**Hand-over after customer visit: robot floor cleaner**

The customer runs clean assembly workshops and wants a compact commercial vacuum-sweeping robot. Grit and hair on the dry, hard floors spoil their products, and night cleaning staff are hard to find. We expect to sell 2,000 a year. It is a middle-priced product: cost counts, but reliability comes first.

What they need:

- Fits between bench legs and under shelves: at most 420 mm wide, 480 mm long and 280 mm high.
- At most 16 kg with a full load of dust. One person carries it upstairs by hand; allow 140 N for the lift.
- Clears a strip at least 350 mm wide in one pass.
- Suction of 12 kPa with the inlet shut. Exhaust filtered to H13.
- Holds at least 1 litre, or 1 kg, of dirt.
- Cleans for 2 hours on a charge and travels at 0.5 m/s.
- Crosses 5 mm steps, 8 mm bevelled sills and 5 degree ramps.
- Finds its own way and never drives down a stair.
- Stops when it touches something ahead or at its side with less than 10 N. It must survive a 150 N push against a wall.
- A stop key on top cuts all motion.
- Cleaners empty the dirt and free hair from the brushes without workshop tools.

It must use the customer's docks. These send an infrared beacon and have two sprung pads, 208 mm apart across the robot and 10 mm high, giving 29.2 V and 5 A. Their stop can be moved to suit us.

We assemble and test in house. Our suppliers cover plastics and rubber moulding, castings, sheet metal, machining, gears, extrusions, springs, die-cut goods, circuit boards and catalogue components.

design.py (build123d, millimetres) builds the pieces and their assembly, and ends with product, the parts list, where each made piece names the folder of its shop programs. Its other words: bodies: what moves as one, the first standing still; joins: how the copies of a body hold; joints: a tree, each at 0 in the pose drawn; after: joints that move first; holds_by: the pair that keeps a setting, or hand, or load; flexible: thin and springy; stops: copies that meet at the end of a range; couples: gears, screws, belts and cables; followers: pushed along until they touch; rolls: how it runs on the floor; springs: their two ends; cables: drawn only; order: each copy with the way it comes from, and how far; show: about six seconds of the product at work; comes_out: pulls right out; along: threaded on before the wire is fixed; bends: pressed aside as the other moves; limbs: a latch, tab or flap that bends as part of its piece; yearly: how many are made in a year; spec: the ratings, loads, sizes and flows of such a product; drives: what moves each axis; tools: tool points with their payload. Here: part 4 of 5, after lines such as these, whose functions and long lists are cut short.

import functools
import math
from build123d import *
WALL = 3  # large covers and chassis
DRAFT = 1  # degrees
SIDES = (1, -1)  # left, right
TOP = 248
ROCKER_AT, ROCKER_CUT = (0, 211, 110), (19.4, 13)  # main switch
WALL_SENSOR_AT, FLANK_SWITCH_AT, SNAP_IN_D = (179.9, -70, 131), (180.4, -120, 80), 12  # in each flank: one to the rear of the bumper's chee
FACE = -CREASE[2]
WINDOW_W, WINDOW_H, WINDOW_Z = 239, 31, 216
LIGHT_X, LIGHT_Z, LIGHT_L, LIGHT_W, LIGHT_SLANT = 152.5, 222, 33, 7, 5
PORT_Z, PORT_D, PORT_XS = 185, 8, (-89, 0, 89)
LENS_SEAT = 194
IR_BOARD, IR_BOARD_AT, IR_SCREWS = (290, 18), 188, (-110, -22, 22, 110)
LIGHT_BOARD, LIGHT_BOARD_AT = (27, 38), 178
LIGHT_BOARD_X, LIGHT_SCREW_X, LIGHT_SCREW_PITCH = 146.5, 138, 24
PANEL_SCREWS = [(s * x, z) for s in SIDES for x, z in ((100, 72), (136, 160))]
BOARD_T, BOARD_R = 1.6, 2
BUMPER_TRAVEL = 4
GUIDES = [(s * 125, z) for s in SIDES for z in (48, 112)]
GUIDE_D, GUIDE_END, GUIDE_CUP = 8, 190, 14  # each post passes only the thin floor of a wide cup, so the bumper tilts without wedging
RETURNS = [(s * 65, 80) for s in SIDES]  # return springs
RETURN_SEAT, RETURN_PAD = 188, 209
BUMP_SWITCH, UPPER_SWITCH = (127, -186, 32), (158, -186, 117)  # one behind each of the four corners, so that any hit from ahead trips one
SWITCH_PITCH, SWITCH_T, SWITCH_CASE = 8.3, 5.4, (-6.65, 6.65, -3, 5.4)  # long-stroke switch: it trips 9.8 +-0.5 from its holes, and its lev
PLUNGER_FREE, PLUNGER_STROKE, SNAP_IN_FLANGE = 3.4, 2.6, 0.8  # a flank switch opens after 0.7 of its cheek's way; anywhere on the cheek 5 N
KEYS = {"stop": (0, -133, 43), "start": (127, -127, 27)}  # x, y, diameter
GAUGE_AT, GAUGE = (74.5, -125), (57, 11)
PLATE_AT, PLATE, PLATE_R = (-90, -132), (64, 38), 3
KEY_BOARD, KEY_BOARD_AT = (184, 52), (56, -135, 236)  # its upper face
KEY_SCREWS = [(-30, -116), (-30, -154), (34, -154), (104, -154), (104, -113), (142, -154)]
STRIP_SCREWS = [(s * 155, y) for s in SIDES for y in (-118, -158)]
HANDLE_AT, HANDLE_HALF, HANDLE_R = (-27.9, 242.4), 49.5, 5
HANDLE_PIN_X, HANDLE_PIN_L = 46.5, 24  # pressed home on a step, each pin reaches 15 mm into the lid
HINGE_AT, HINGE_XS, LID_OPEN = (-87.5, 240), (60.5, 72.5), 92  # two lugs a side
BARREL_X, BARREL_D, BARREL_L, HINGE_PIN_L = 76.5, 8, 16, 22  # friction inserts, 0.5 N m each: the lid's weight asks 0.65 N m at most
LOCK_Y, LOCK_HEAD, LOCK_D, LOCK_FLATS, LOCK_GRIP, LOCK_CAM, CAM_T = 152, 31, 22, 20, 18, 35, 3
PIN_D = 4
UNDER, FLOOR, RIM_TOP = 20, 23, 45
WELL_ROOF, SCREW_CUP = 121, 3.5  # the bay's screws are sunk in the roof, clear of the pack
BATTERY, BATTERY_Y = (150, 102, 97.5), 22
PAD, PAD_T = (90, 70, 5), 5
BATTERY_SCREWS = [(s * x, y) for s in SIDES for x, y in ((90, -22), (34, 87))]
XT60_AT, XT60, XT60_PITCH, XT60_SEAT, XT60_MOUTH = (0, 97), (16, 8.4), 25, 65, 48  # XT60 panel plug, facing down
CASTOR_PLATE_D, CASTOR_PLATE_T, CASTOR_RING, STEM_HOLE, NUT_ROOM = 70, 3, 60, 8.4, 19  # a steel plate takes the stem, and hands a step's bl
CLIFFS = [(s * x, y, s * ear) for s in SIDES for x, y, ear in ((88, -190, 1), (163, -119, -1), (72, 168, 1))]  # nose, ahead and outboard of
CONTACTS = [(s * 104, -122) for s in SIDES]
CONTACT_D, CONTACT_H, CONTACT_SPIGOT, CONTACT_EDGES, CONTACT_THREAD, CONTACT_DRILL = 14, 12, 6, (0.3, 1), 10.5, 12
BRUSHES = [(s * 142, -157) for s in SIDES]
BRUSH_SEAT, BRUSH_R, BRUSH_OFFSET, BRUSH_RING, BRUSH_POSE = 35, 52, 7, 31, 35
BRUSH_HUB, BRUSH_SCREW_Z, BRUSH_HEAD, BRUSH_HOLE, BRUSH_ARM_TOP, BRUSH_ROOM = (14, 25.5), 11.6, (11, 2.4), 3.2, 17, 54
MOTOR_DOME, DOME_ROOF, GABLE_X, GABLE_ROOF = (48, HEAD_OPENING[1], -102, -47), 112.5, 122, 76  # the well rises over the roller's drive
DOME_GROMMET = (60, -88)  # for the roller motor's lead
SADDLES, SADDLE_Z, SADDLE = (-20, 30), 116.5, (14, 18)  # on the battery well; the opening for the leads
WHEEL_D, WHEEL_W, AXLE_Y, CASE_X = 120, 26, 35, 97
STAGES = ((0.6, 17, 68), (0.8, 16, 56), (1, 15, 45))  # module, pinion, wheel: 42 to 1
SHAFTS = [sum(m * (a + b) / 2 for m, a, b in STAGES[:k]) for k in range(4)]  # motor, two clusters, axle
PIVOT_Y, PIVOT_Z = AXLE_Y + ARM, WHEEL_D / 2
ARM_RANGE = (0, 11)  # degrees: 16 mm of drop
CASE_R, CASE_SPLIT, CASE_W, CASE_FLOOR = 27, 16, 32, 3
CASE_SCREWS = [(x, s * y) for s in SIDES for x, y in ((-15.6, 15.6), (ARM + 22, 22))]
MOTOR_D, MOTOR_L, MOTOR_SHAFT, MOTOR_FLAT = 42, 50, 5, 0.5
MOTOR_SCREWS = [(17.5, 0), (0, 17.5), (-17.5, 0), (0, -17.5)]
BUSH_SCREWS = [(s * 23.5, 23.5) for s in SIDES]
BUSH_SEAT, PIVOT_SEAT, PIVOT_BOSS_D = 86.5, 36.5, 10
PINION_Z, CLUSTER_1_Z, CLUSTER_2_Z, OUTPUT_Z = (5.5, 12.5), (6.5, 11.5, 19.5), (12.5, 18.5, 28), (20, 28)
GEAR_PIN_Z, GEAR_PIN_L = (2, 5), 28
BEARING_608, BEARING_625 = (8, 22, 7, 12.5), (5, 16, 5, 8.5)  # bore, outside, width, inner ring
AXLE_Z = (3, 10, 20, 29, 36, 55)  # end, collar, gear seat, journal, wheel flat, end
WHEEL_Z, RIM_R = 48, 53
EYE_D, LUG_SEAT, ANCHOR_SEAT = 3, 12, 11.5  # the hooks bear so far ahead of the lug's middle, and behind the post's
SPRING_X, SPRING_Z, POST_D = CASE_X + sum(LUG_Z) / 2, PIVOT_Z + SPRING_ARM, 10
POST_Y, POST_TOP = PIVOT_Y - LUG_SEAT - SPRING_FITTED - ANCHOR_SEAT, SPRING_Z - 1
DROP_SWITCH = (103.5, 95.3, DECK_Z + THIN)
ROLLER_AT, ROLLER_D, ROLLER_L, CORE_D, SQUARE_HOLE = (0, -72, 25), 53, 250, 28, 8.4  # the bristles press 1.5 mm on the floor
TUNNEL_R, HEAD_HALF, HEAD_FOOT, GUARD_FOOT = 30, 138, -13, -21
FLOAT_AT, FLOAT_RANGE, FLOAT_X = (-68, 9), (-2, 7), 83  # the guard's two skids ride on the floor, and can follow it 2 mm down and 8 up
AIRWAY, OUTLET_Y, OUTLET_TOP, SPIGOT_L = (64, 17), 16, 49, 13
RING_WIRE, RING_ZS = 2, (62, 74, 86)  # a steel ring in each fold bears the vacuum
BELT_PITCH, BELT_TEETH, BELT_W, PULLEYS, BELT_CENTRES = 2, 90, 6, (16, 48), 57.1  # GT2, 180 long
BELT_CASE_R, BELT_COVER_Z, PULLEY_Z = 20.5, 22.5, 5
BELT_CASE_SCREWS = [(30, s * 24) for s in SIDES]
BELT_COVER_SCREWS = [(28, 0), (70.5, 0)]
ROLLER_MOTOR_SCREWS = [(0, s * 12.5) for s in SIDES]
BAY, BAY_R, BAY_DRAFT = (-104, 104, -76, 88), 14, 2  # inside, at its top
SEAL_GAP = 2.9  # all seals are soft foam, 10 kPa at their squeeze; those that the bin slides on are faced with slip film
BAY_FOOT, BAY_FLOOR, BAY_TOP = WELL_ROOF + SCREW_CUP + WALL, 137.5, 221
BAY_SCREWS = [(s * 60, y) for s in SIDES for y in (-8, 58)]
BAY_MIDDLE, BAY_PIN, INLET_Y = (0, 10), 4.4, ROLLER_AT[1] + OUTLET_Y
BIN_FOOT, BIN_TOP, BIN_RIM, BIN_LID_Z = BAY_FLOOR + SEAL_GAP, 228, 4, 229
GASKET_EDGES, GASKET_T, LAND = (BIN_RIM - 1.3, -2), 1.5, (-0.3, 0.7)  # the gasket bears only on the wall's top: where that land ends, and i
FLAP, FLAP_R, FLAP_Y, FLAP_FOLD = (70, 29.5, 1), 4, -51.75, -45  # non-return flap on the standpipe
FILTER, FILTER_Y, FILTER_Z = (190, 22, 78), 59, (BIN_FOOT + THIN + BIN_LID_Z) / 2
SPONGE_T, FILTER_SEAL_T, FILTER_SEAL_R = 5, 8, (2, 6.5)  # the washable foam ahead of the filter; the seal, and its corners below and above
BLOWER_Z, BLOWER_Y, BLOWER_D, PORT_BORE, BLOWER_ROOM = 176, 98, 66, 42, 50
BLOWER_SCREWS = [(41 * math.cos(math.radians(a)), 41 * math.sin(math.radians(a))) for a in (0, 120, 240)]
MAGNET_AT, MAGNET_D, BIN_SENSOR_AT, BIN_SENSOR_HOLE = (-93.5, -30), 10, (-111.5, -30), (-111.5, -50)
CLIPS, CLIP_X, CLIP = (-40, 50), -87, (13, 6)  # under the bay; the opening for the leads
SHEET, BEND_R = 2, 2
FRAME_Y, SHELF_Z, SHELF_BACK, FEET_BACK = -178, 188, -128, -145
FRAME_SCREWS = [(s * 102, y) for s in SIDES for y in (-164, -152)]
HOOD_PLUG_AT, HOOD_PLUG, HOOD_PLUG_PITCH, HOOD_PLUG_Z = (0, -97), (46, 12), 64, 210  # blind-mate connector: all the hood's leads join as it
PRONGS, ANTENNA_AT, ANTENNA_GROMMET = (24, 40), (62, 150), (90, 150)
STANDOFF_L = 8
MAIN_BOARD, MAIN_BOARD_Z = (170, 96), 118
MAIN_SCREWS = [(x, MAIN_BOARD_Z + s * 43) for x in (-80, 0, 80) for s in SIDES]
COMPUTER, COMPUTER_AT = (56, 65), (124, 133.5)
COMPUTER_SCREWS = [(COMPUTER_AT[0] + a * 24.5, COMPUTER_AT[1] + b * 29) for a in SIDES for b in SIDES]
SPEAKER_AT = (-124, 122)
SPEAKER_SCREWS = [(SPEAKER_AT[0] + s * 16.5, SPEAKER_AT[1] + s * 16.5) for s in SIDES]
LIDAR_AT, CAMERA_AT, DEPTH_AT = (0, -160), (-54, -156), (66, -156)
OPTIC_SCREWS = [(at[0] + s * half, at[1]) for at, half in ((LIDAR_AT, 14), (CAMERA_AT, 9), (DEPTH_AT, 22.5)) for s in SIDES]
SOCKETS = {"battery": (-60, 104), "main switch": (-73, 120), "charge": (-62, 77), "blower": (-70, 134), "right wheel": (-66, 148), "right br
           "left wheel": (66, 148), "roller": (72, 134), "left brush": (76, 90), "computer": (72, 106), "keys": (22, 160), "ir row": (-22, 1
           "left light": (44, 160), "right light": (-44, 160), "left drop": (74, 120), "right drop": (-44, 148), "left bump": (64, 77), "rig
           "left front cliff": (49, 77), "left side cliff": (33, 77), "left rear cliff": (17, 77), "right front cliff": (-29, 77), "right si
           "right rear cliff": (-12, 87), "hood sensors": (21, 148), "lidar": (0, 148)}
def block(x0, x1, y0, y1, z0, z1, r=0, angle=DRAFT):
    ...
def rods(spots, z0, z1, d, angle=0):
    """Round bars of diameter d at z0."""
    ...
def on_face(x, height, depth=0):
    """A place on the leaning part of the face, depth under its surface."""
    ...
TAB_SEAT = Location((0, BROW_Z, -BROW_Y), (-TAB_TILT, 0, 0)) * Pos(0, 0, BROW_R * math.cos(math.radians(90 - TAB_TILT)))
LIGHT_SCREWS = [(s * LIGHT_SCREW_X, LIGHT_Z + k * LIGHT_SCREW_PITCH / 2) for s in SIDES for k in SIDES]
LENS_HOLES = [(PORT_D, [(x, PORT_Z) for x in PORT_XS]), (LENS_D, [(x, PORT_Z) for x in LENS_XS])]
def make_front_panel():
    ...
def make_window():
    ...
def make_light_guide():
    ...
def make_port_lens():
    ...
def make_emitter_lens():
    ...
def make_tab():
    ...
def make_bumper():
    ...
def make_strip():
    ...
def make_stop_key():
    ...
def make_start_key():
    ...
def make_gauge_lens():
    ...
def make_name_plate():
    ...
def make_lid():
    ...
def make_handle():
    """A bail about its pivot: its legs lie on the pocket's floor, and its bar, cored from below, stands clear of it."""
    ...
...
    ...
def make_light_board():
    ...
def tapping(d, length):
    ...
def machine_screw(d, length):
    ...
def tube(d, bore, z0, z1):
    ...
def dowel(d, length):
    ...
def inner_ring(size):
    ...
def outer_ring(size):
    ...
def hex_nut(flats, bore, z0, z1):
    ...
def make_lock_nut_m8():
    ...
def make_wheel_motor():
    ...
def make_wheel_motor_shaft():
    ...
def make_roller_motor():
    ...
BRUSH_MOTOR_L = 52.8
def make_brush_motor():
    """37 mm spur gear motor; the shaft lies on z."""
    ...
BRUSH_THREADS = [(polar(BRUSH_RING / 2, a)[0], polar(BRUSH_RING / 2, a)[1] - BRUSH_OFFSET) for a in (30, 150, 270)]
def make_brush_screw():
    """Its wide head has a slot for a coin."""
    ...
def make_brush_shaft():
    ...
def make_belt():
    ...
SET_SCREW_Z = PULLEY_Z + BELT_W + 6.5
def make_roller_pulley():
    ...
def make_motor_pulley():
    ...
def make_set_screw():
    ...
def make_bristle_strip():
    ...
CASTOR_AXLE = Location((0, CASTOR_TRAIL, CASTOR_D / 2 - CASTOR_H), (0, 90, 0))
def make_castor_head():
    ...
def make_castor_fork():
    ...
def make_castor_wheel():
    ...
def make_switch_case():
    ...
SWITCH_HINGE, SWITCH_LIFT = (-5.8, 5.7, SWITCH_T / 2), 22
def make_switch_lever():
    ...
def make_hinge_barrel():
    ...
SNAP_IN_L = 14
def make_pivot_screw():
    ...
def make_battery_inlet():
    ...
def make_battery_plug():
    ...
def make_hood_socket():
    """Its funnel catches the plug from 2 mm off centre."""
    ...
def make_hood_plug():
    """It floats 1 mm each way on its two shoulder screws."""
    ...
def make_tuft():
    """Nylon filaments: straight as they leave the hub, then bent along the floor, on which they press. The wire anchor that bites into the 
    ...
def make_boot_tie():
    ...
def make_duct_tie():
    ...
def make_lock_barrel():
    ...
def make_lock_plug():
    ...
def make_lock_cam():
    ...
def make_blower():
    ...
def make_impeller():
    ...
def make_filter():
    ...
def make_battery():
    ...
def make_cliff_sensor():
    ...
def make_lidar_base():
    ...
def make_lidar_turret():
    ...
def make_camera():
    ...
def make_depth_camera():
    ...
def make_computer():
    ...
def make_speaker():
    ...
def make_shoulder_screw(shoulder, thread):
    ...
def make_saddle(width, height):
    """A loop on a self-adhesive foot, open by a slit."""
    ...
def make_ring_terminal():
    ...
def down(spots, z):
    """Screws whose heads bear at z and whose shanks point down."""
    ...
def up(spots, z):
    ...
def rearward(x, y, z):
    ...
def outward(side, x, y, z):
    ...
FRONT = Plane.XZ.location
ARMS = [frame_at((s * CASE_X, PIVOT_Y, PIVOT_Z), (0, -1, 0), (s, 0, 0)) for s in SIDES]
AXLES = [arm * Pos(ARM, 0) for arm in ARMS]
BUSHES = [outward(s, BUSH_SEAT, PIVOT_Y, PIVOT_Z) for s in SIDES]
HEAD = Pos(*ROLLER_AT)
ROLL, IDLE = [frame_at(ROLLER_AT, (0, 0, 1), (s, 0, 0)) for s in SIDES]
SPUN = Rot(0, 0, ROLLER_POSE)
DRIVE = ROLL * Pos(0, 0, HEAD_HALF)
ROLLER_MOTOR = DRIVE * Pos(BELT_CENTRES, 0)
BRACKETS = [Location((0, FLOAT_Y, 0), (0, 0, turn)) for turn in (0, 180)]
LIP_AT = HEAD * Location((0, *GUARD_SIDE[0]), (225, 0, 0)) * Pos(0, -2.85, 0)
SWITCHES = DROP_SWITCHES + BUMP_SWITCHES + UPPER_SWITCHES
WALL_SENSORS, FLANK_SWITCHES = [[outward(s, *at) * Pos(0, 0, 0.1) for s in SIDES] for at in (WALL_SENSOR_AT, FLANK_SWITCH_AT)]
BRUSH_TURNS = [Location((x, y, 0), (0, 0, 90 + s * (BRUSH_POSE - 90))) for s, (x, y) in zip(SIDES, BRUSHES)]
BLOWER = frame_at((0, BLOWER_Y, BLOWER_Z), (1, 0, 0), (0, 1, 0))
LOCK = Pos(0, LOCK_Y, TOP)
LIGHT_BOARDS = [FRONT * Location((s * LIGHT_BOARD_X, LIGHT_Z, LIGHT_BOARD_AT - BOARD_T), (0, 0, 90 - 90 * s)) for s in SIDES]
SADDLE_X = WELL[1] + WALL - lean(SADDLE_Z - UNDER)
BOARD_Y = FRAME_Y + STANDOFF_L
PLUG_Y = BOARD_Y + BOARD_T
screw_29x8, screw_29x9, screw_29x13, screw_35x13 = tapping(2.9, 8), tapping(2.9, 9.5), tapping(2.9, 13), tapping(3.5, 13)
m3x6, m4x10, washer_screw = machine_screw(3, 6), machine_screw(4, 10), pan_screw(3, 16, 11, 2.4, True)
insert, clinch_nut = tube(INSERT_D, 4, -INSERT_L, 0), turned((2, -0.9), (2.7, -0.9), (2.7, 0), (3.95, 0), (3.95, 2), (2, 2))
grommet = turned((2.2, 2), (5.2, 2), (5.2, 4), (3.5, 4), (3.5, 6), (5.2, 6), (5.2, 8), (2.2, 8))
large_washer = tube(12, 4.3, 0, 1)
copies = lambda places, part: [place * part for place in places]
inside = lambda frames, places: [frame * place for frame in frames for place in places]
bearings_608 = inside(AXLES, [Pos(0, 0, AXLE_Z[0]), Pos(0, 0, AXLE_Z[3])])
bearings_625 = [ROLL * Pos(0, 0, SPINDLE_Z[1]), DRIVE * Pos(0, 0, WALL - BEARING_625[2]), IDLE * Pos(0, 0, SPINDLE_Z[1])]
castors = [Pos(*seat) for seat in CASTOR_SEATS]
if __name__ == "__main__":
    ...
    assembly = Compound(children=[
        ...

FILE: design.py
        FRONT * make_front_panel(),  # Front panel-1
        *copies(inside([FRONT], up(PANEL_SCREWS, -FRAME_Y - SHEET)), screw_35x13),  # Panel screw
        FRONT * on_face(0, WINDOW_Z - 0.35, WALL) * make_window(),  # Window-1
        *copies([FRONT * on_face(s * LIGHT_X, LIGHT_Z - 0.35, WALL) * Rot(0, 0, s * LIGHT_SLANT) for s in SIDES], make_light_guide()),  # Light guide
        *copies(inside([FRONT], down(LENS_HOLES[0][1], LENS_SEAT)), make_port_lens()),  # Port lens
        *copies(inside([FRONT], down(LENS_HOLES[1][1], LENS_SEAT)), make_emitter_lens()),  # Emitter lens
        FRONT * TAB_SEAT * make_tab(),  # Tab-1
        FRONT * Pos(0, PORT_Z, IR_BOARD_AT - BOARD_T) * make_ir_board(),  # IR board-1
        *copies(LIGHT_BOARDS, make_light_board()),  # Light board
        *copies(inside([FRONT], up([(x, PORT_Z) for x in IR_SCREWS], IR_BOARD_AT - BOARD_T) + up(LIGHT_SCREWS, LIGHT_BOARD_AT - BOARD_T)), screw_29x8),  # Face board screw
        FRONT * make_bumper(),  # Bumper-1
        *copies(inside([FRONT], up(GUIDES, GUIDE_END)), washer_screw),  # Bumper screw
        *copies(inside([FRONT], down(RETURNS, RETURN_SEAT)), make_bumper_spring()),  # Bumper spring
        make_strip(),  # Control strip-1
        *copies(up(STRIP_SCREWS, BAY_TOP - WALL), screw_29x13),  # Strip screw
        Pos(*KEYS["stop"][:2], KEY_BOARD_AT[2]) * make_stop_key(),  # Stop key-1
        Pos(*KEYS["start"][:2], KEY_BOARD_AT[2]) * make_start_key(),  # Start key-1
        Pos(*GAUGE_AT, TOP - WALL) * make_gauge_lens(),  # Gauge lens-1
        Pos(*PLATE_AT, TOP - 0.5) * make_name_plate(),  # Name plate-1
        Pos(*KEY_BOARD_AT) * Pos(0, 0, -BOARD_T) * make_key_board(),  # Key board-1
        *copies(up(KEY_SCREWS, KEY_BOARD_AT[2] - BOARD_T), screw_29x8),  # Key board screw
        FRONT * Pos(*ANTENNA_AT, FACE - WALL) * block(-22, 22, -6, 6, -0.5, 0, angle=0),  # Antenna-1
        make_lid(),  # Lid-1
        *copies([outward(s, BARREL_X - HINGE_PIN_L, *HINGE_AT) for s in SIDES], dowel(PIN_D, HINGE_PIN_L + BARREL_L - 2.1)),  # Hinge pin
        *copies([outward(s, BARREL_X, *HINGE_AT) for s in SIDES], make_hinge_barrel()),  # Hinge barrel
        Pos(0, *HANDLE_AT) * make_handle(),  # Handle-1
        *copies([outward(s, HANDLE_PIN_X, *HANDLE_AT) for s in SIDES], dowel(PIN_D, HANDLE_PIN_L)),  # Handle pin
        LOCK * make_lock_barrel(),  # Lock barrel-1
        LOCK * make_lock_plug(),  # Lock plug-1
        LOCK * hex_nut(27, LOCK_D + 0.1, -WALL - 4, -WALL),  # Lock nut-1
        LOCK * make_lock_cam(),  # Lock cam-1
        LOCK * Pos(0, 0, -LOCK_GRIP - CAM_T - 1) * large_washer,  # Cam washer-1
        LOCK * up([(0, 0)], -LOCK_GRIP - CAM_T - 1)[0] * m4x10,  # Cam screw-1
        make_bay(),  # Bin bay-1
        *copies(up(BAY_SCREWS, BAY_FOOT), insert),  # Bay insert
        *copies(up(BAY_SCREWS, BAY_FOOT - WALL), m4x10),  # Bay screw
        Pos(0, INLET_Y, BAY_FLOOR) * make_inlet_seal(),  # Inlet seal-1
        *copies([Location((0, BAY_BACK, BLOWER_Z), (90 - BAY_DRAFT, 0, 0)), BLOWER * Pos(0, 0, -SEAL_GAP)], make_port_seal()),  # Port seal
        BLOWER * make_blower(),  # Blower-1
        BLOWER * make_impeller(),  # Impeller-1
        *copies(inside([BLOWER], down(BLOWER_SCREWS, 0)), grommet),  # Grommet
        FRONT * Pos(*ANTENNA_GROMMET, -FRAME_Y - SHEET - 4) * grommet,  # Antenna grommet-1
        *copies(inside([BLOWER], down(BLOWER_SCREWS, 8)), make_shoulder_screw(6, 10)),  # Blower screw
        BLOWER * make_exhaust_boot(),  # Exhaust boot-1
        BLOWER * make_boot_tie(),  # Boot tie-1
        Pos(*HOOD_PLUG_AT) * make_hood_plug(),  # Hood plug-1
        *copies(up(HOOD_PLUG_SCREWS, HOOD_PLUG_Z - 0.2), make_shoulder_screw(2.2, 8)),  # Hood plug screw
        Pos(*HOOD_PLUG_AT) * make_hood_socket(),  # Hood socket-1
        *copies(down(HOOD_PLUG_SCREWS, SHELF_Z + 2), tapping(2.9, 6.5)),  # Hood socket screw
        *copies(up([(CLIP_X, y) for y in CLIPS], BAY_FLOOR - WALL), make_saddle(*CLIP)),  # Cable clip
        Pos(*BIN_SENSOR_AT, BAY_TOP) * block(-3, 3, -11.5, 11.5, 0, 6, 1, 0),  # Bin sensor-1
        make_bin(),  # Bin-1
        Pos(0, FLAP_Y, STANDPIPE_TOP) * make_inlet_flap(),  # Inlet flap-1
        FRONT * Pos(0, 0, -SPONGE_FACE - SPONGE_T) * make_foam_filter(),  # Foam filter-1
        make_bin_lid(),  # Bin lid-1
        Pos(0, 0, BIN_LID_Z - GASKET_T) * make_bin_gasket(),  # Bin gasket-1
        Pos(*MAGNET_AT, BIN_LID_Z - 1) * rods([(0, 0)], 0, 3, MAGNET_D)[0],  # Magnet-1
        Pos(0, FILTER_Y, FILTER_Z - FILTER[2] / 2) * make_filter(),  # Filter-1
        FRONT * Pos(0, FILTER_Z, -FILTER_Y - FILTER_SEAL_T / 2) * make_filter_seal(),  # Filter seal-1
        make_frame(),  # Sensor frame-1
        *copies(down(FRAME_SCREWS, FLOOR + SHEET), clinch_nut),  # Clinch nut
        *copies(up(FRAME_SCREWS, UNDER), machine_screw(4, 8)),  # Frame screw
        *copies([rearward(x, FRAME_Y, z) for x, z in MAIN_SCREWS + COMPUTER_SCREWS], tube(4.2, 3, 0, STANDOFF_L)),  # Standoff
        rearward(0, BOARD_Y, MAIN_BOARD_Z) * make_main_board(),  # Main board-1
        rearward(COMPUTER_AT[0], BOARD_Y, COMPUTER_AT[1]) * make_computer(),  # Computer-1
        *copies([rearward(x, PLUG_Y, z) for x, z in MAIN_SCREWS + COMPUTER_SCREWS], m3x6),  # Board screw
        FRONT * Pos(*SPEAKER_AT, -FRAME_Y) * make_speaker(),  # Speaker-1
        *copies(inside([FRONT], down(SPEAKER_SCREWS, 2 - FRAME_Y)), tapping(2.9, 6.5)),  # Speaker screw
        Pos(*LIDAR_AT, SHELF_Z) * make_lidar_base(),  # Lidar-1
        Pos(*LIDAR_AT, SHELF_Z) * make_lidar_turret(),  # Lidar turret-1
        Pos(*CAMERA_AT, SHELF_Z) * make_camera(),  # Camera-1
        Pos(*DEPTH_AT, SHELF_Z) * make_depth_camera(),  # Depth camera-1
        *copies(up(OPTIC_SCREWS, SHELF_Z - SHEET), m3x6),  # Optics screw
        Pos(0, BATTERY_Y, UNDER) * make_battery(),  # Battery-1
        Pos(*XT60_AT) * make_battery_plug(),  # Battery plug-1
        Pos(*XT60_AT) * make_battery_inlet(),  # Battery inlet-1
        *copies(down(XT60_SCREWS, XT60_SEAT + 2), screw_29x8),  # Inlet screw
        Pos(0, BATTERY_Y, WELL_ROOF - PAD_T) * make_battery_pad(),  # Battery pad-1
        Pos(0, 0, UNDER - SHEET) * make_battery_plate(),  # Battery plate-1
        *copies(up(BATTERY_SCREWS, UNDER - SHEET), screw_29x9),  # Battery screw
        *copies([Location((s * SADDLE_X, y, SADDLE_Z), (0, s * (90 - DRAFT), 0)) for s in SIDES for y in SADDLES], make_saddle(*SADDLE)),  # Wire saddle
        *copies(down(CONTACTS, UNDER), make_contact()),  # Charging contact
        *copies([Location((x, y, FLOOR), (0, 0, 180 * (x < 0))) for x, y in CONTACTS], make_ring_terminal()),  # Ring terminal
        *copies(down(CONTACTS, FLOOR + 0.8), m4x10),  # Contact screw
        *copies([Location((x, y, FLOOR), (0, 0, 90 - 90 * ear)) for x, y, ear in CLIFFS], make_cliff_sensor()),  # Cliff sensor
        *copies(down(CLIFF_SCREWS, FLOOR + 10), screw_29x9),  # Cliff screw
        *copies(SWITCHES, make_switch_case()),  # Microswitch
        *copies(SWITCHES, make_switch_lever()),  # Switch lever
        *copies(down([(s * x, y) for s in SIDES for x, y in DROP_SCREWS], DROP_SWITCH[2] + SWITCH_T) + down(BUMP_SCREWS, BUMP_SWITCH[2] + SWITCH_T), tapping(2.2, 13)),  # Switch screw
        *copies([outward(-s, SWITCH_T - UPPER_SWITCH[0], y, z) for s in SIDES for y, z in UPPER_SCREWS], tapping(2.2, 9.5)),  # Upper switch screw
        *copies(castors, make_castor_head()),  # Castor head
        *copies(castors, make_castor_fork()),  # Castor fork
        *copies(inside(castors, [CASTOR_AXLE]), make_castor_wheel()),  # Castor wheel
        *copies(castors, make_castor_plate()),  # Castor plate
        *copies(inside(castors, [Pos(0, 0, CASTOR_PLATE_T)]), tube(16, 8.4, 0, 1.6)),  # Castor washer
        *copies(inside(castors, [Pos(0, 0, CASTOR_PLATE_T + 1.6)]), make_lock_nut_m8()),  # Castor nut
        *copies(inside(castors, up(PLATE_HOLES, 0)), screw_35x13),  # Castor screw
        Pos(*DOME_GROMMET, DOME_ROOF - 4) * grommet,  # Dome grommet-1
        *copies(up(BRUSHES, BRUSH_SEAT), make_brush_motor()),  # Brush motor
        *copies(inside(BRUSH_TURNS, [Location((0, 0, BRUSH_SEAT), (0, 180, 0))]), make_brush_shaft()),  # Brush shaft
        *copies(up(BRUSH_SCREWS, BRUSH_SEAT - WALL), m3x6),  # Brush motor screw
        *copies(BRUSH_TURNS, make_side_brush()),  # Side brush
        *copies(inside(BRUSH_TURNS, TUFTS), make_tuft()),  # Bristle tuft
        *copies(up(BRUSHES, BRUSH_SCREW_Z), make_brush_screw()),  # Brush screw
        make_left_wheel_cover(),  # Left wheel cover-1
        make_right_wheel_cover(),  # Right wheel cover-1
        *copies(up(MODULE_HOLES, UNDER), insert),  # Module insert
        *copies(up(MODULE_HOLES, UNDER - WALL), m4x10),  # Module screw
        ARMS[0] * make_left_gear_case(),  # Left gear case-1
        ARMS[1] * make_right_gear_case(),  # Right gear case-1
        *copies(ARMS, make_gear_lid()),  # Gear lid
        *copies(inside(ARMS, down(CASE_SCREWS, CASE_W)), tapping(2.9, 25)),  # Gear case screw
        *copies(ARMS, make_wheel_motor()),  # Wheel motor
        *copies(ARMS, make_wheel_motor_shaft()),  # Wheel motor shaft
        *copies(inside(ARMS, down(MOTOR_SCREWS, CASE_FLOOR)), m3x6),  # Wheel motor screw
        *copies(inside(ARMS, [Pos(0, 0, PINION_Z[0])]), make_pinion()),  # Pinion
        *copies(inside(ARMS, [Pos(x, 0, z) for x, z in zip(SHAFTS[1:], GEAR_PIN_Z)]), dowel(PIN_D, GEAR_PIN_L)),  # Gear pin
        *copies(inside(ARMS, [Pos(SHAFTS[1], 0)]), make_first_cluster()),  # First cluster
        *copies(inside(ARMS, [Pos(SHAFTS[2], 0)]), make_second_wheel()),  # Second wheel
        *copies(inside(ARMS, [Pos(SHAFTS[2], 0)]), make_second_pinion()),  # Second pinion
        *copies(AXLES, make_output_gear()),  # Output gear
        *copies(AXLES, make_axle()),  # Axle
        *copies(bearings_608, outer_ring(BEARING_608)),  # Axle bearing
        *copies(bearings_608, inner_ring(BEARING_608)),  # Axle bearing ring
        *copies(AXLES, make_hub()),  # Wheel hub
        *copies(AXLES, make_tyre()),  # Tyre
        *copies(inside(AXLES, [Pos(0, 0, AXLE_Z[5] + 0.5)]), large_washer),  # Wheel washer
        *copies(inside(AXLES, [Pos(0, 0, AXLE_Z[5] + 1.5)]), m4x10),  # Wheel screw
        *copies(inside(ARMS, [Pos(0, 0, PIVOT_SEAT)]), insert),  # Pivot insert
        *copies(inside(ARMS, [Pos(0, 0, PIVOT_SEAT)]), make_pivot_screw()),  # Pivot screw
        *copies(BUSHES, make_pivot_bush()),  # Pivot bush
        *copies(inside(BUSHES, up(BUSH_SCREWS, -2)), screw_29x9),  # Bush screw
        *copies([rearward(s * SPRING_X, POST_Y + ANCHOR_SEAT, SPRING_Z) for s in SIDES], make_wheel_spring()),  # Wheel spring
        *copies(down([(s * SPRING_X, POST_Y) for s in SIDES], POST_TOP), make_spring_anchor()),  # Spring anchor
        *copies(down([(s * SPRING_X, POST_Y) for s in SIDES], POST_TOP + SHEET), washer_screw),  # Post screw
        HEAD * make_head_housing(),  # Head housing-1
        HEAD * make_roller_guard(),  # Roller guard-1
        LIP_AT * make_floor_lip(),  # Floor lip-1
        HEAD * make_duct(),  # Duct-1
        *copies([HEAD * Pos(0, OUTLET_Y, z) for z in RING_ZS], make_duct_ring()),  # Duct ring
        HEAD * make_duct_tie(),  # Duct tie-1
        *copies(BRACKETS, make_pivot_bracket()),  # Pivot bracket
        *copies(up(BRACKET_HOLES, UNDER - SHEET), screw_29x9),  # Bracket screw
        *copies([outward(s, FLOAT_X - 7.4, FLOAT_Y, FLOAT_Z) for s in SIDES], dowel(PIN_D, 10)),  # Float pin
        DRIVE * make_belt_case(),  # Belt case-1
        *copies(inside([DRIVE], down(BELT_CASE_SCREWS, WALL)), screw_29x13),  # Belt case screw
        DRIVE * make_belt_cover(),  # Belt cover-1
        *copies(inside([DRIVE], down(BELT_COVER_SCREWS, BELT_COVER_Z + 2)), screw_29x9),  # Belt cover screw
        ROLLER_MOTOR * make_roller_motor(),  # Roller motor-1
        ROLLER_MOTOR * Pos(0, 0, -9.9) * dowel(3.17, 25),  # Roller motor shaft-1
        *copies(inside([ROLLER_MOTOR], down(ROLLER_MOTOR_SCREWS, WALL)), m3x6),  # Roller motor screw
        ROLLER_MOTOR * make_motor_pulley(),  # Motor pulley-1
        DRIVE * make_roller_pulley(),  # Roller pulley-1
        DRIVE * Location((0, BEARING_625[0] / 2 + 4.99, SET_SCREW_Z), (-90, 0, 0)) * make_set_screw(),  # Set screw-1
        DRIVE * make_belt(),  # Belt-1
        *copies(bearings_625, outer_ring(BEARING_625)),  # Roller bearing
        *copies(bearings_625, inner_ring(BEARING_625)),  # Roller bearing ring
        ROLL * SPUN * make_drive_spindle(),  # Drive spindle-1
        IDLE * SPUN * make_idle_spindle(),  # Idle spindle-1
        IDLE * make_bearing_cap(),  # Bearing cap-1
        ROLL * SPUN * make_roller_core(),  # Roller core-1
        *copies([ROLL * SPUN, IDLE * SPUN], make_roller_end()),  # Roller end
        *copies([ROLL * SPUN * Rot(0, 0, turn) for turn in (90, 270)], make_vane()),  # Vane
        *copies([ROLL * SPUN * Rot(0, 0, turn) for turn in (0, 180)], make_bristle_strip()),  # Bristle strip
    ])


# ================================================================ product
def all_of(piece, count, first=1):
    return [f"{piece}-{k}" for k in range(first, first + count)]


def share(side, *pieces, each=1):
    """The copies of these pieces that belong to side 0 (left) or 1 (right)."""
    return [copy for piece in pieces for copy in all_of(piece, each, side * each + 1)]


def single(*pieces):
    return [f"{piece}-1" for piece in pieces]


def made(name, material, finish, **more):
    return {name: {"folder": name.lower().replace(" ", "_"), "material": material, "finish": finish, **more}}


def unit(what, **parts):
    """A bought unit: for each of its parts material, finish, grams and threads."""
    return {name.replace("_", " "): {"bought": what, "material": p[0], "finish": p[1], "grams": p[2], **({"threads": p[3]} if p[3:] else {})} for name, p in parts.items()}


def standard(what, *names):
    return {name: {"bought": what} for name in names}


def tapped(spots, depth):
    return [{"male": False, "d": 3, "pitch": 0.5, "from": [x, y, 0], "to": [x, y, depth]} for x, y in spots]


def thread(male, d, pitch, z0, z1):
    return [{"male": male, "d": d, "pitch": pitch, "from": [0, 0, z0], "to": [0, 0, z1]}]


def put(what, way=None, travel=30, **more):
    return {"put": what if isinstance(what, list) else [what], **({"from": way, "travel": travel} if way else {}), **more}


def hinge(name, on, at, axis, **more):
    return {"name": name, "type": "hinge", "on": on, "moves": name, "at": list(at), "axis": list(axis), **more}


def lead(d, *corners, start="frame", finish="black rubber"):
    """A cable through the corners, each rounded to more than three diameters."""
    points = [Vector(*c) for c in corners]
    ways = [(b - a).normalized() for a, b in zip(points, points[1:])]
    through = [(points[0], ways[0])]
    for point, before, after in zip(points[1:], ways, ways[1:]):
        cut = (3.3 * d + 1) * math.tan(math.radians(before.get_angle(after)) / 2)
        through += [(point - before * cut, before), (point + after * cut, after)] if cut > 2.5 else [(point, (before + after).normalized())]
    through.append((points[-1], ways[-1]))
    return {"d": d, "finish": finish, "through": [[start if k == 0 else "frame", [round(v, 2) for v in p], [round(v, 3) for v in w]] for k, (p, w) in enumerate(through)]}


def socket(name, straight=32):
    """The last two corners of a cable that ends on the main board."""
    x, z = SOCKETS[name]
    return (x, PLUG_Y + straight, z), (x, PLUG_Y, z)


def on_computer(x, z):
    return (COMPUTER_AT[0] + x, PLUG_Y + 34, COMPUTER_AT[1] + z), (COMPUTER_AT[0] + x, PLUG_Y, COMPUTER_AT[1] + z)


X, Y, Z = [1, 0, 0], [0, 1, 0], [0, 0, 1]
AHEAD, BELOW, RIGHT = [0, -1, 0], [0, 0, -1], [-1, 0, 0]
HANDS = [(0, "left", 1), (1, "right", -1)]
ENDS = [(0, "front"), (1, "rear")]
SWITCH_NAMES = ["left drop switch", "right drop switch", "left bump switch", "right bump switch", "left upper switch", "right upper switch"]

DARK, BLACK, GREY, SATIN = "#26272b plastic", "#131417 plastic", "#4a4d4d plastic", "#a9a6a8 plastic"
gear_case = lambda side: f"{side.capitalize()} gear case-1"
wheel_cover = lambda side: f"{side.capitalize()} wheel cover-1"


def wheel_module(k, side, s):
    out, inward, of = [s, 0, 0], [-s, 0, 0], functools.partial(share, k)
    inner, outer = zip(of("Axle bearing", each=2), of("Axle bearing ring", each=2))
    return [
        {"group": f"{side} motor", "steps": [put(of("Wheel motor", "Wheel motor shaft")), put(of("Pinion"), out, 15)]},
        {"group": f"{side} cluster", "steps": [put(of("Second pinion")), put(of("Second wheel"), inward)]},
        {"group": f"{side} axle", "steps": [put(of("Axle")), put(of("Output gear"), out, 45), put(list(inner), inward), put(list(outer), out)]},  # pressed by the inner rings
        {"group": f"{side} gears", "steps": [put(f"@{side} axle"), put(f"@{side} cluster", Y)]},
        {"group": f"{side} wheel", "steps": [put(of("Wheel hub")), put(of("Tyre"), in_place="poured")]},  # injected round the hub in its mould
        {"group": f"{side} gear lid", "steps": [put(of("Gear lid")), put(of("Pivot insert"), out)]},
        {"group": f"{side} arm", "steps": [
            put(gear_case(side)), put(of("Gear pin", each=2), out), put(f"@{side} motor", inward, 40), put(of("Wheel motor screw", each=4), out),
            put(of("First cluster"), out), put(f"@{side} gears", out, 40), put(f"@{side} gear lid", out, 50),  # pins, bores and teeth get 3 g of PAO grease with PTFE, NLGI 2, before the lid goes on
            put(of("Gear case screw", each=4), out, 60), put(f"@{side} wheel", out), put(of("Wheel washer"), out), put(of("Wheel screw"), out)]},
        {"group": f"{side} module", "steps": [
            put(wheel_cover(side)), put(f"@{side} arm", BELOW, 130), put(of("Pivot bush"), inward, 60), put(of("Bush screw", each=2), inward, 60), put(of("Pivot screw"), out, 50),
            put(of("Microswitch", "Switch lever"), path=[[0, -8, 0], [0, 0, 40]]), put(of("Switch screw", each=2), Z, 50), put(of("Wheel spring"), path=[[0, -6, 0], [0, 0, 30]]),
            put(of("Spring anchor"), AHEAD), put(of("Post screw"), Z)]}]


def into_hood(x, z=HOOD_PLUG_Z - 1):
    """The last two corners of a cable that ends in the hood's plug."""
    y = HOOD_PLUG_AT[1] - HOOD_PLUG[1] / 2
    return (x, y - 20, z), (x, y, z)


def from_hood(d, x, name):
    """A cable from the hood's socket to the main board."""
    low = max(SOCKETS[name][1], 140) - 4
    return lead(d, (x, HOOD_PLUG_AT[1], SHELF_Z - 10), (x, HOOD_PLUG_AT[1], low), *socket(name, 26))


def side_leads(k, side, s):
    across = lambda *corners: [(s * x, y, z) for x, y, z in corners]
    light = (LIGHT_BOARD_X + LIGHT_SOCKET[0], BOARD_T - LIGHT_BOARD_AT, LIGHT_Z)
    drop, bump, upper = DROP_SWITCH[2] + SWITCH_T / 2, BUMP_SWITCH[2] + SWITCH_T / 2, UPPER_SWITCH[0] - SWITCH_T / 2
    (front_x, front_y, _), (side_x, side_y, _), (rear_x, rear_y, _), (brush_x, brush_y), (contact_x, contact_y) = *CLIFFS[:3], BRUSH_MOTORS[0], CONTACTS[0]
    charge_x, charge_z = SOCKETS["charge"][0] + 2 * s, SOCKETS["charge"][1]
    _, end, back, _ = SWITCH_CASE
    (wall_x, wall_y, wall_z), (flank_x, flank_y, flank_z) = WALL_SENSOR_AT, FLANK_SWITCH_AT
    return [
        lead(5, *across((CASE_X - MOTOR_L, PIVOT_Y, PIVOT_Z), (26, PIVOT_Y, PIVOT_Z), (26, PIVOT_Y, 120), (97, 92, 120), (97, -88, 120)), *socket(f"{side} wheel"), start=f"{side} arm"),
        lead(2.5, *across((DROP_SWITCH[0], DROP_SWITCH[1] + back, drop), (DROP_SWITCH[0], 76, drop), (90, 44, 115), (90, -30, 120), (90, -112, 120)), *socket(f"{side} drop", 22)),
        lead(2.5, *across((rear_x, rear_y, FLOOR + 10), (rear_x, rear_y, 112), (85, 90, 112), (85, -30, 120), (85, -112, 120)), *socket(f"{side} rear cliff")),
        lead(2.5, *across((side_x, side_y, FLOOR + 10), (side_x, side_y, 67), (64, -124, 67)), *socket(f"{side} side cliff", 26)),
        lead(2.5, *across((front_x, front_y, FLOOR + 10), (front_x, front_y, 44), (52, -187, 44), (52, -136, 59)), *socket(f"{side} front cliff")),
        lead(2.5, *across((upper, UPPER_SWITCH[1], UPPER_SWITCH[2] - end), (upper, UPPER_SWITCH[1], bump), (BUMP_SWITCH[0] + end, BUMP_SWITCH[1], bump))),
        lead(2.5, *across((BUMP_SWITCH[0] - 4, BUMP_SWITCH[1] - back, bump), (BUMP_SWITCH[0] - 4, -172, bump), (118, -168, 60), (64, -144, 57)), *socket(f"{side} bump", 24)),
        lead(3.5, *across((brush_x - 11, brush_y, BRUSH_SEAT + BRUSH_MOTOR_L + 6), (brush_x - 11, brush_y + 2, 107), (108, -132, 101)), *socket(f"{side} brush")),
        lead(2.5, *across((contact_x + 17, contact_y, FLOOR + 2.2), (contact_x + 29, contact_y, FLOOR + 2.2), (contact_x + 29, contact_y, charge_z)),
             (charge_x, contact_y, charge_z), (charge_x, PLUG_Y, charge_z), finish=("red rubber", "black rubber")[k]),
        lead(3.5, *across(light, (light[0], -162, LIGHT_Z), (128, -140, 200), (122, -136, 174)), *socket(f"{side} light")),
        lead(2.5, *across((wall_x - SNAP_IN_L, wall_y, wall_z), (wall_x - 34, wall_y, wall_z), (134, -100, 200), (100, -118, HOOD_PLUG_Z - 1)), *into_hood(s * 20)),
        lead(2.5, *across((flank_x - SNAP_IN_L, flank_y, flank_z), (flank_x - 30, flank_y, flank_z), (140, -108, 196), (100, -116, HOOD_PLUG_Z - 5)), *into_hood(s * 20, HOOD_PLUG_Z - 5)),
        lead(3.5, (s * 3.6, BATTERY_Y + BATTERY[1] / 2, UNDER + 4), (s * 3.6, XT60_AT[1], UNDER + 4), (s * 3.6, XT60_AT[1], XT60_MOUTH - 11), finish=("red rubber", "black rubber")[k])]


product = {
    "name": "Commercial vacuum-sweeping robot",
    "yearly": 2000,
    "pieces": {
        **made("Chassis", "ABS", BLACK), **made("Bottom cover", "ABS", BLACK), **made("Shell", "PC-ABS", DARK), **made("Front panel", "PC-ABS", BLACK),
        **made("Window", "PC", "#14161c clear"), **made("Light guide", "PC", "#ff5a28 plastic"), **made("Port lens", "PC", "#050506 plastic"), **made("Emitter lens", "PC", "#34353a plastic"),
        **made("Tab", "PC", "#2e2d31 plastic"), **made("Bumper", "PC-ABS", GREY), **made("Control strip", "PC-ABS", SATIN), **made("Stop key", "silicone", "#8b888c rubber"),
        **made("Start key", "silicone", "#3f6b5c rubber"), **made("Gauge lens", "PC", "#55525a plastic"), **made("Name plate", "PC", DARK), **made("Lid", "PC-ABS", SATIN),
        **made("Handle", "PA6-GF30", SATIN), **made("Bin bay", "ABS", BLACK), **made("Inlet seal", "foam", "black foam"), **made("Port seal", "foam", "black foam"),
        **made("Bin", "ABS", "#6d7278 plastic"), **made("Bin lid", "ABS", DARK), **made("Bin gasket", "foam", "black foam"), **made("Filter seal", "foam", "black foam"),
        **made("Inlet flap", "rubber EPDM", "black rubber", flexible=True), **made("Exhaust boot", "rubber EPDM", "black rubber"), **made("Duct ring", "stainless steel 304", "stainless steel"),
        **made("Spring anchor", "galvanised steel DX51D", "zinc steel"), **made("Foam filter", "foam", "grey foam"),
        **made("Sensor frame", "steel DC01", "black paint"), **made("Battery plate", "galvanised steel DX51D", "zinc steel"), **made("Battery pad", "foam", "black foam"),
        **made("Castor plate", "galvanised steel DX51D", "zinc steel"),
        **made("Charging contact", "brass C360", "nickel", threads=thread(False, 4, 0.7, WALL, WALL - CONTACT_THREAD)), **made("Side brush", "PA6", BLACK),
        **made("Left wheel cover", "ABS", DARK), **made("Right wheel cover", "ABS", DARK), **made("Left gear case", "PA6-GF30", GREY), **made("Right gear case", "PA6-GF30", GREY),
        **made("Gear lid", "PA6-GF30", GREY), **made("Pinion", "brass C360", "brass"), **made("First cluster", "acetal (POM)", "white plastic"),
        **made("Second wheel", "sintered steel", "steel"), **made("Second pinion", "brass C360", "brass"), **made("Output gear", "sintered steel", "steel"),
        **made("Axle", "stainless steel 303", "stainless steel", threads=thread(False, 4, 0.7, AXLE_Z[5], AXLE_Z[5] - AXLE_THREAD)),
        **made("Wheel hub", "PA6-GF30", DARK), **made("Tyre", "TPU", "#2b2b2d rubber"), **made("Pivot bush", "acetal (POM)", "white plastic"),
        **made("Wheel spring", "stainless steel 304", "stainless steel"), **made("Bumper spring", "stainless steel 304", "stainless steel"),
        **made("Head housing", "ABS", GREY), **made("Roller guard", "PA6", DARK), **made("Floor lip", "rubber EPDM", "black rubber"), **made("Duct", "rubber EPDM", "black rubber", flexible=True),
        **made("Pivot bracket", "galvanised steel DX51D", "zinc steel"), **made("Belt case", "PA6-GF30", GREY), **made("Belt cover", "ABS", DARK),
        **made("Drive spindle", "stainless steel 303", "stainless steel"), **made("Idle spindle", "stainless steel 303", "stainless steel"),
        **made("Bearing cap", "acetal (POM)", "yellow plastic"), **made("Roller core", "aluminium 6063-T6", "aluminium"), **made("Roller end", "ABS", "yellow plastic"),
        **made("Vane", "rubber EPDM", "#3a3f46 rubber"),
        **made("Main board", "FR4", "green"), **made("Key board", "FR4", "green"), **made("IR board", "FR4", "black"), **made("Light board", "FR4", "black"),
        **standard("TAPPING 2.2x13", "Switch screw"), **standard("TAPPING 2.2x9.5", "Upper switch screw"),
        **standard("TAPPING 2.9x6.5", "Speaker screw", "Hood socket screw"), **standard("TAPPING 2.9x8", "Face board screw", "Key board screw", "Inlet screw"),
        **standard("TAPPING 2.9x9.5", "Battery screw", "Cliff screw", "Bush screw", "Bracket screw", "Belt cover screw"),
        **standard("TAPPING 2.9x13", "Cover screw", "Strip screw", "Belt case screw"), **standard("TAPPING 2.9x25", "Gear case screw"), **standard("TAPPING 3.5x13", "Shell screw", "Panel screw", "Castor screw"),
        **standard("ISO7045 M3x6", "Board screw", "Optics screw"), **standard("ISO7045 M4x8", "Frame screw"),
        **standard("ISO7045 M4x10", "Bay screw", "Contact screw", "Module screw"), **standard("ISO4026 M3x5", "Set screw"), **standard("ISO7040 M8", "Castor nut"),
        **standard("ISO7089 M8", "Castor washer"),
        **standard("INSERT M4x8", "Bay insert", "Module insert", "Pivot insert"), **standard("CLINCH M4", "Clinch nut"), **standard("STANDOFF M3x8", "Standoff"), **standard("MAGNET 10x3", "Magnet"),
        **unit("friction hinge insert 0.5 N m, knurled barrel 8 x 16, knurled shaft 4 x 22", Hinge_pin=("stainless steel", "stainless steel", 3.5), Hinge_barrel=("zinc die-cast", "zinc steel", 4)),
        **unit("knurled pin 4 x 24, stainless, straight knurl at one end", Handle_pin=("stainless steel", "stainless steel", 2.4)),
        **unit("knurled pin 4 x 10, stainless, straight knurl at one end", Float_pin=("stainless steel", "stainless steel", 1)),
        **unit("shoulder screw 5 x 6, M4, 12.9, with nylon locking patch", Pivot_screw=("alloy steel 12.9", "blackened steel", 3.4, thread(True, 4, 0.7, -2, -8))),
        **unit("pan head screw M4 x 10 with nylon locking patch", **dict.fromkeys(("Wheel_screw", "Cam_screw"), ("steel", "zinc steel", 1.9, thread(True, 4, 0.7, 0, -10)))),
        **unit("coin-slot screw M3 x 8, head 11 x 2.4, slot 2 wide, with nylon locking patch", Brush_screw=("steel", "zinc steel", 2, thread(True, 3, 0.5, 0, -8))),
        **unit("pan head screw M3 x 6 with nylon locking patch",
               **dict.fromkeys(("Brush_motor_screw", "Wheel_motor_screw", "Roller_motor_screw"), ("steel", "zinc steel", 0.7, thread(True, 3, 0.5, 0, -6)))),
        **unit("sealed ball bearing 608-2RS C3, 8 x 22 x 7", Axle_bearing=("bearing steel", "steel", 8.5), Axle_bearing_ring=("bearing steel", "steel", 3.5)),
        **unit("sealed ball bearing 625-2RS C3, 5 x 16 x 5", Roller_bearing=("bearing steel", "steel", 3.6), Roller_bearing_ring=("bearing steel", "steel", 1.4)),
        **unit("hardened dowel pin 4 m6 x 28, steel, ISO 8734", Gear_pin=("hardened steel, 60 HRC", "ground steel", 2.8)),
        **unit("large washer ISO7093 M4, 12 x 1, zinc steel", **dict.fromkeys(("Wheel_washer", "Cam_washer"), ("steel", "zinc steel", 0.8))),
        **unit("washer-head screw for plastics 3 x 16, head 11", **dict.fromkeys(("Bumper_screw", "Post_screw"), ("steel", "zinc steel", 2, thread(True, 3, -1.3, 0, -16)))),
        **unit("shoulder screw for plastics 3 x 10, shoulder 4.4 x 6, head 11", Blower_screw=("steel", "zinc steel", 2.4, thread(True, 3, -1.3, -6, -16))),
        **unit("shoulder screw for plastics 3 x 8, shoulder 4.4 x 2.2, head 11", Hood_plug_screw=("steel", "zinc steel", 2, thread(True, 3, -1.3, -2.2, -10.2))),
        **unit("blind-mate panel plug, 20 ways, 4.2 mm pitch, 9 A, floating, with side entry", Hood_plug=("pa66", "white plastic", 14)),
        **unit("blind-mate panel socket, 20 ways, 4.2 mm pitch, 9 A", Hood_socket=("pa66", "white plastic", 14)),
        **unit("XT60 panel plug, 30 A, holes 25 apart", Battery_inlet=("pa66", "yellow plastic", 6)), **unit("XT60 cable socket, 30 A", Battery_plug=("pa66", "yellow plastic", 4)),
        **unit("self-adhesive nylon wire saddle, opening 14 x 18", Wire_saddle=("pa66", "white plastic", 0.8)),
        **unit("self-adhesive nylon wire saddle, opening 13 x 6", Cable_clip=("pa66", "white plastic", 0.6)),
        **unit("brushless motor 42 mm, 24 V 26 W, 4000 rpm, 0.0625 N m, with driver (separate 24 V inputs for its electronics and its bridge), brake input, Hall sensors, magnetic encoder and a socket in its cap",
               Wheel_motor=("steel", "black steel", 335, tapped(MOTOR_SCREWS, -4.5)), Wheel_motor_shaft=("steel", "steel", 5)),
        **unit("brushed DC motor 555, 24 V 31 W, 4000 rpm, 0.075 N m", Roller_motor=("steel", "zinc steel", 215, tapped(ROLLER_MOTOR_SCREWS, -4)), Roller_motor_shaft=("steel", "steel", 2)),
        **unit("gear motor 37 mm, 24 V, 185 rpm, 0.18 N m, 6 mm D shaft tapped M3", Brush_motor=("steel", "zinc steel", 153, tapped(BRUSH_THREADS, -3.5)), Brush_shaft=("steel", "steel", 7, thread(False, 3, 0.5, 21, 14))),
        **unit("brushless vacuum cleaner motor 66 mm with impeller, 24 V 120 W, 30000 rpm, 12 kPa, with driver and speed signal", Blower=("aluminium", "aluminium", 330), Impeller=("aluminium", "aluminium", 20)),
        **unit("planar lidar 38 mm with brushless scan motor, 12 m, 10 Hz, 5 V 1 W", Lidar=("ABS", BLACK, 35, tapped([(x, 0) for x, _ in OPTIC_SCREWS[:2]], 6)), Lidar_turret=("PC", "#3b3d52 plastic", 12)),
        **unit("USB colour camera, wide angle, 5 V 1 W", Camera=("aluminium", "#3e4c58 paint", 45, tapped([(x - CAMERA_AT[0], 0) for x, _ in OPTIC_SCREWS[2:4]], 6))),
        **unit("structured-light depth camera, 58 x 45 degrees, 0.3 to 3 m, 30 Hz, USB, 5 V 2 W", Depth_camera=("aluminium", "#3c4046 paint", 85, tapped([(x - DEPTH_AT[0], 0) for x, _ in OPTIC_SCREWS[4:]], 6))),
        **unit("single-board computer 65 x 56 with heat sink, Wi-Fi, inertial unit and audio, 5 V 6 W", Computer=("FR4", "green", 55)),
        **unit("adhesive 2.4 GHz antenna 44 x 12 with coaxial lead", Antenna=("polyimide", "black", 2)),
        **unit("loudspeaker 40 x 40, 8 ohm, 3 W", Speaker=("steel", "black steel", 44)),
        **unit("snap-in time-of-flight distance sensor 12 mm, 10 to 600 mm, 3.3 V", Wall_sensor=("PC", BLACK, 3)),
        **unit("snap-in plunger switch 12 mm with leads, normally closed, 1 N, opens after 0.5 of 2.6 mm, 0.1 A", Flank_switch=("pbt", BLACK, 2.5), Flank_plunger=("acetal (POM)", BLACK, 0.2)),
        **unit("infrared cliff sensor, 3.3 V", Cliff_sensor=("ABS", BLACK, 3)), **unit("Hall switch in a flat case 23 x 6, 1.5 mT, 3.3 V", Bin_sensor=("ABS", BLACK, 2)),
        **unit("LiFePO4 battery pack 25.6 V 15 Ah, with protection board, fuse, thermistor and a flying lead", Battery=("lithium cells", "#2456a6 plastic", 3000)),
        **unit("pleated HEPA filter H13, 190 x 78 x 22, in a plastic frame", Filter=("paper", "white paper", 70)),
        **unit("sealed long-stroke limit switch with hinged lever and leads, case 13.3 x 8.4 x 5.4, 0.7 N, 3 mm overtravel, 0.1 A", Microswitch=("pbt", BLACK, 1.6), Switch_lever=("stainless steel 301", "stainless steel", 0.15)),
        **unit("rectangular rocker switch 21 x 15, cut-out 19.2 x 13, 1-pole, 10 A", Main_switch=("pa66", BLACK, 3), Main_switch_rocker=("pa66", BLACK, 1)),
        **unit("slotted quarter-turn latch 22 mm, grip 18, 8 mm square drive", Lock_barrel=("zinc die-cast", "black paint", 24, thread(True, LOCK_D, 1.5, 0, 0.2 - LOCK_GRIP)),
               Lock_plug=("zinc die-cast", "#77777b paint", 22, thread(False, 4, 0.7, 0.2 - LOCK_GRIP - CAM_T, 9 - LOCK_GRIP)), Lock_nut=("zinc steel", "zinc steel", 7, thread(False, LOCK_D, 1.5, -WALL, -WALL - 4))),
        **unit("straight cam 35 x 3 for a quarter-turn latch", Lock_cam=("steel", "zinc steel", 16)),
        **unit("stem swivel castor 40 x 14, M8 x 15, 25 kg", Castor_head=("zinc steel", "zinc steel", 28, thread(True, 8, 1.25, 0, 15)), Castor_fork=("zinc steel", "zinc steel", 30),
               Castor_wheel=("polyurethane", "grey", 16)),
        **unit("timing pulley GT2, 48 teeth, 6 mm belt, bore 5",
               Roller_pulley=("aluminium 6061", "aluminium", 20, [{"male": False, "d": 3, "pitch": 0.5, "from": [0, 2.5, SET_SCREW_Z], "to": [0, 7.5, SET_SCREW_Z]}])),
        **unit("timing pulley GT2, 16 teeth, 6 mm belt, press bore 3.17", Motor_pulley=("aluminium 6061", "aluminium", 2)),
        "Belt": {"bought": "timing belt round-tooth 2 mm, 6 wide, endless, 180 long, 90 teeth", "material": "rubber", "finish": "black rubber", "grams": 1.4, "flexible": True},
        "Bristle strip": {"bought": "strip brush of 0.2 mm nylon filament with dovetail back, 17 high, cut to 250", "material": "nylon", "finish": "#30365a plastic", "grams": 9, "flexible": True},
        "Bristle tuft": {"bought": "anchored tuft of 0.2 mm nylon filament, 2.5 x 48", "material": "nylon", "finish": BLACK, "grams": 0.3, "flexible": True},
        "Boot tie": {"bought": "nylon cable tie 3.6 x 300", "material": "pa66", "finish": BLACK, "grams": 1.3, "flexible": True},
        "Duct tie": {"bought": "nylon cable tie 3.6 x 300", "material": "pa66", "finish": BLACK, "grams": 1.3, "flexible": True},
        **unit("rubber grommet for a 7 mm hole, 7 x 4.4, 2 mm panel", **dict.fromkeys(("Grommet", "Antenna_grommet", "Dome_grommet"), ("rubber", "black rubber", 0.3))),
        **unit("bare crimp cable lug for an M4 screw, 2.5 mm2", Ring_terminal=("copper", "tin", 0.9)),
    },
    "bodies": {
        "frame": single("Chassis"),
        "bumper": single("Bumper") + all_of("Bumper screw", 4),
        "lid": single("Lid", "Lock barrel", "Lock nut") + all_of("Hinge barrel", 2),
        "handle": single("Handle") + all_of("Handle pin", 2),
        "lock": single("Lock plug", "Lock cam", "Cam washer", "Cam screw"),
        "bin": single("Bin", "Bin lid", "Bin gasket", "Magnet", "Filter", "Filter seal", "Foam filter", "Inlet flap"),
        "main switch": single("Main switch rocker"),
        "blower": single("Impeller"),
        "lidar": single("Lidar turret"),
        "head": single("Head housing", "Roller guard", "Floor lip", "Belt case", "Belt cover", "Roller motor", "Belt", "Bearing cap") + all_of("Roller bearing", 3)
                + [c for piece in ("Float pin", "Belt case screw", "Belt cover screw", "Roller motor screw") for c in all_of(piece, 2)],
        "roller": single("Roller core", "Drive spindle", "Idle spindle", "Roller pulley", "Set screw") + all_of("Roller bearing ring", 3)
                  + [c for piece in ("Roller end", "Vane", "Bristle strip") for c in all_of(piece, 2)],
        "roller rotor": single("Roller motor shaft", "Motor pulley"),
        **{f"{side} {body}": members for k, side, _ in HANDS for body, members in {
            "arm": [gear_case(side), *share(k, "Gear lid", "Wheel motor", "Pivot insert", "Pivot screw"), *share(k, "Gear pin", "Axle bearing", each=2), *share(k, "Gear case screw", "Wheel motor screw", each=4)],
            "wheel": share(k, "Axle", "Output gear", "Wheel hub", "Tyre", "Wheel washer", "Wheel screw") + share(k, "Axle bearing ring", each=2),
            "second cluster": share(k, "Second wheel", "Second pinion"), "first cluster": share(k, "First cluster"), "rotor": share(k, "Wheel motor shaft", "Pinion"),
            "brush": share(k, "Brush shaft", "Side brush", "Brush screw") + share(k, "Bristle tuft", each=3)}.items()},
        **{f"{end} {body}": share(k, piece) for k, end in ENDS for body, piece in (("swivel", "Castor fork"), ("castor", "Castor wheel"))},
        **{name: share(k, "Switch lever") for k, name in enumerate(SWITCH_NAMES)},
        **{f"{side} flank switch": share(k, "Flank plunger") for k, side, _ in HANDS},
    },
    "joins": [
        *[[copy, host, "glue"] for host, glued in {
            "Front panel-1": single("Window", "Tab", "Antenna") + all_of("Light guide", 2) + all_of("Port lens", 3) + all_of("Emitter lens", 4),
            "Roller core-1": all_of("Roller end", 2), "Control strip-1": single("Gauge lens", "Name plate"),
            "Bin bay-1": single("Inlet seal", "Bin sensor") + all_of("Port seal", 2) + all_of("Cable clip", 2), "Bin lid-1": single("Bin gasket", "Magnet"),
            "Chassis-1": single("Battery pad") + all_of("Wire saddle", 4), "Filter-1": single("Filter seal"), "Roller guard-1": single("Floor lip")}.items() for copy in glued],
        # The inserts are melted in, nuts and standoffs clinched, the grommets buttoned into their holes; pins and their holes are drawn without the knurl
        *[[copy, host, "press"] for host, pressed in {
            "Lid-1": all_of("Hinge barrel", 2), "Handle-1": all_of("Handle pin", 2), "Bin-1": single("Inlet flap"), "Duct-1": all_of("Duct ring", 3),
            "Side brush-1": all_of("Bristle tuft", 3), "Side brush-2": all_of("Bristle tuft", 3, 4), "Battery inlet-1": single("Battery plug"),
            "Bin bay-1": all_of("Bay insert", 4) + all_of("Hinge pin", 2), "Chassis-1": all_of("Module insert", 6) + single("Dome grommet"), "Sensor frame-1": all_of("Clinch nut", 4) + all_of("Standoff", 10) + single("Antenna grommet"),
            "Blower-1": all_of("Grommet", 3) + single("Exhaust boot"), "Head housing-1": all_of("Float pin", 2), "Belt case-1": all_of("Roller bearing", 2), "Bearing cap-1": ["Roller bearing-3"],
            "Drive spindle-1": all_of("Roller bearing ring", 2), "Idle spindle-1": ["Roller bearing ring-3"], "Roller motor shaft-1": single("Motor pulley")}.items() for copy in pressed],
        *[[a, b, "press"] for k, side, _ in HANDS for a, b in (
            share(k, "Second wheel", "Second pinion"), share(k, "Output gear", "Axle"),
            share(k, "Pivot insert", "Gear lid"),
            *[(pin, gear_case(side)) for pin in share(k, "Gear pin", each=2)],
            *[(ring, *share(k, "Axle")) for ring in share(k, "Axle bearing ring", each=2)])],
        *[join for k in (0, 1) for join in ([*share(k, "Pinion", "Wheel motor shaft"), "glue"], [*share(k, "Tyre", "Wheel hub"), "overmould"])],
        ["Bin lid-1", "Bin-1", "snap"], ["Main switch-1", "Shell-1", "snap"], ["Roller guard-1", "Head housing-1", "snap"],
        *[[sensor, "Shell-1", "snap"] for sensor in all_of("Wall sensor", 2) + all_of("Flank switch", 2)], ["Duct tie-1", "Duct-1", "tie"], ["Boot tie-1", "Exhaust boot-1", "tie"],
    ],
    "joints": [
        *[joint for k, side, s in HANDS for joint in (
            hinge(f"{side} arm", "frame", (s * SPRING_X, PIVOT_Y, PIVOT_Z), X, range=list(ARM_RANGE), lifted=True),
            hinge(f"{side} wheel", f"{side} arm", (s * (CASE_X + WHEEL_Z), AXLE_Y, PIVOT_Z), X),
            *[hinge(f"{side} {gear}", f"{side} arm", (s * SPRING_X, PIVOT_Y - at, PIVOT_Z), X) for gear, at in zip(("rotor", "first cluster", "second cluster"), SHAFTS)],
            hinge(f"{side} brush", "frame", (*BRUSHES[k], BRUSH_SEAT), [0, 0, -s]))],
        *[joint for k, end in ENDS for joint in (
            hinge(f"{end} swivel", "frame", CASTOR_SEATS[k], Z), hinge(f"{end} castor", f"{end} swivel", (Pos(*CASTOR_SEATS[k]) * CASTOR_AXLE).position, X))],
        hinge("head", "frame", (0, FLOAT_Y, FLOAT_Z), X, range=list(FLOAT_RANGE), holds_by="load", lifted=True),  # the floor carries its skids
        hinge("roller", "head", ROLLER_AT, X),
        hinge("roller rotor", "head", (HEAD_HALF, ROLLER_AT[1], ROLLER_AT[2] + BELT_CENTRES), X),
        hinge("blower", "frame", (0, BLOWER_Y, BLOWER_Z), Y),
        hinge("lidar", "frame", (*LIDAR_AT, SHELF_Z), Z),
        {"name": "bumper", "type": "slide", "on": "frame", "moves": "bumper", "at": [0, -FACE, RETURNS[0][1]], "axis": Y, "range": [0, BUMPER_TRAVEL]},
        hinge("lid", "frame", (0, *HINGE_AT), X, range=[0, LID_OPEN], after={"lock": 90}, holds_by=["Hinge barrel-1", "Hinge pin-1"]),
        hinge("lock", "lid", (0, LOCK_Y, TOP), Z, range=[0, 90], holds_by=["Lock plug-1", "Lock barrel-1"]),  # by the latch's own spring and stops
        hinge("handle", "lid", (0, *HANDLE_AT), RIGHT, range=[0, 90], holds_by="hand"),
        {"name": "bin", "type": "slide", "on": "frame", "moves": "bin", "at": [0, 0, BIN_FOOT], "axis": Z, "range": [0, 110], "comes_out": True, "holds_by": "hand", "after": {"lock": 90, "lid": LID_OPEN}},
        hinge("main switch", "frame", (0, ROCKER_AT[1] + 1, ROCKER_AT[2]), Z, range=[0, 20], holds_by=["Main switch rocker-1", "Main switch-1"]),
        *[hinge(name, "frame", (place * Pos(*SWITCH_HINGE)).position, -Plane(place).z_dir, range=[0, SWITCH_LIFT - 1]) for name, place in zip(SWITCH_NAMES, SWITCHES)],
        *[{"name": f"{side} flank switch", "type": "slide", "on": "frame", "moves": f"{side} flank switch", "at": list(FLANK_SWITCHES[k].position), "axis": [-s, 0, 0], "range": [0, PLUNGER_STROKE]}
          for k, side, s in HANDS],
    ],
    "stops": [
        *[{"joint": f"{side} arm", "at": at, "between": [gear_case(side), wheel_cover(side)]} for _, side, _ in HANDS for at in ARM_RANGE],
        *[{"joint": "head", "at": at, "between": ["Head housing-1", "Pivot bracket-1"]} for at in FLOAT_RANGE],
        {"joint": "bumper", "at": 0, "between": ["Bumper screw-1", "Front panel-1"]}, {"joint": "bumper", "at": BUMPER_TRAVEL, "between": ["Bumper-1", "Front panel-1"]},
        {"joint": "lid", "at": 0, "between": ["Lid-1", "Shell-1"]}, {"joint": "lid", "at": LID_OPEN, "between": ["Lid-1", "Bin bay-1"]},
        *[{"joint": "handle", "at": at, "between": ["Handle-1", "Lid-1"]} for at in (0, 90)],
        {"joint": "bin", "at": 0, "between": ["Bin-1", "Bin bay-1"]},
    ],
    "couples": [
        *[{"follows": f"{side} {follower}", "drive": f"{side} {driver}", "ratio": -wheel / pinion, "between": share(k, *gears)} for k, side, _ in HANDS
          for (follower, driver, gears), (_, pinion, wheel) in zip((("second cluster", "wheel", ("Second pinion", "Output gear")), ("first cluster", "second cluster", ("First cluster", "Second wheel")),
                                                                   ("rotor", "first cluster", ("Pinion", "First cluster"))), STAGES[::-1])],
        {"follows": "roller rotor", "drive": "roller", "between": ["Motor pulley-1", "Roller pulley-1"], "belt": "Belt-1"},
    ],
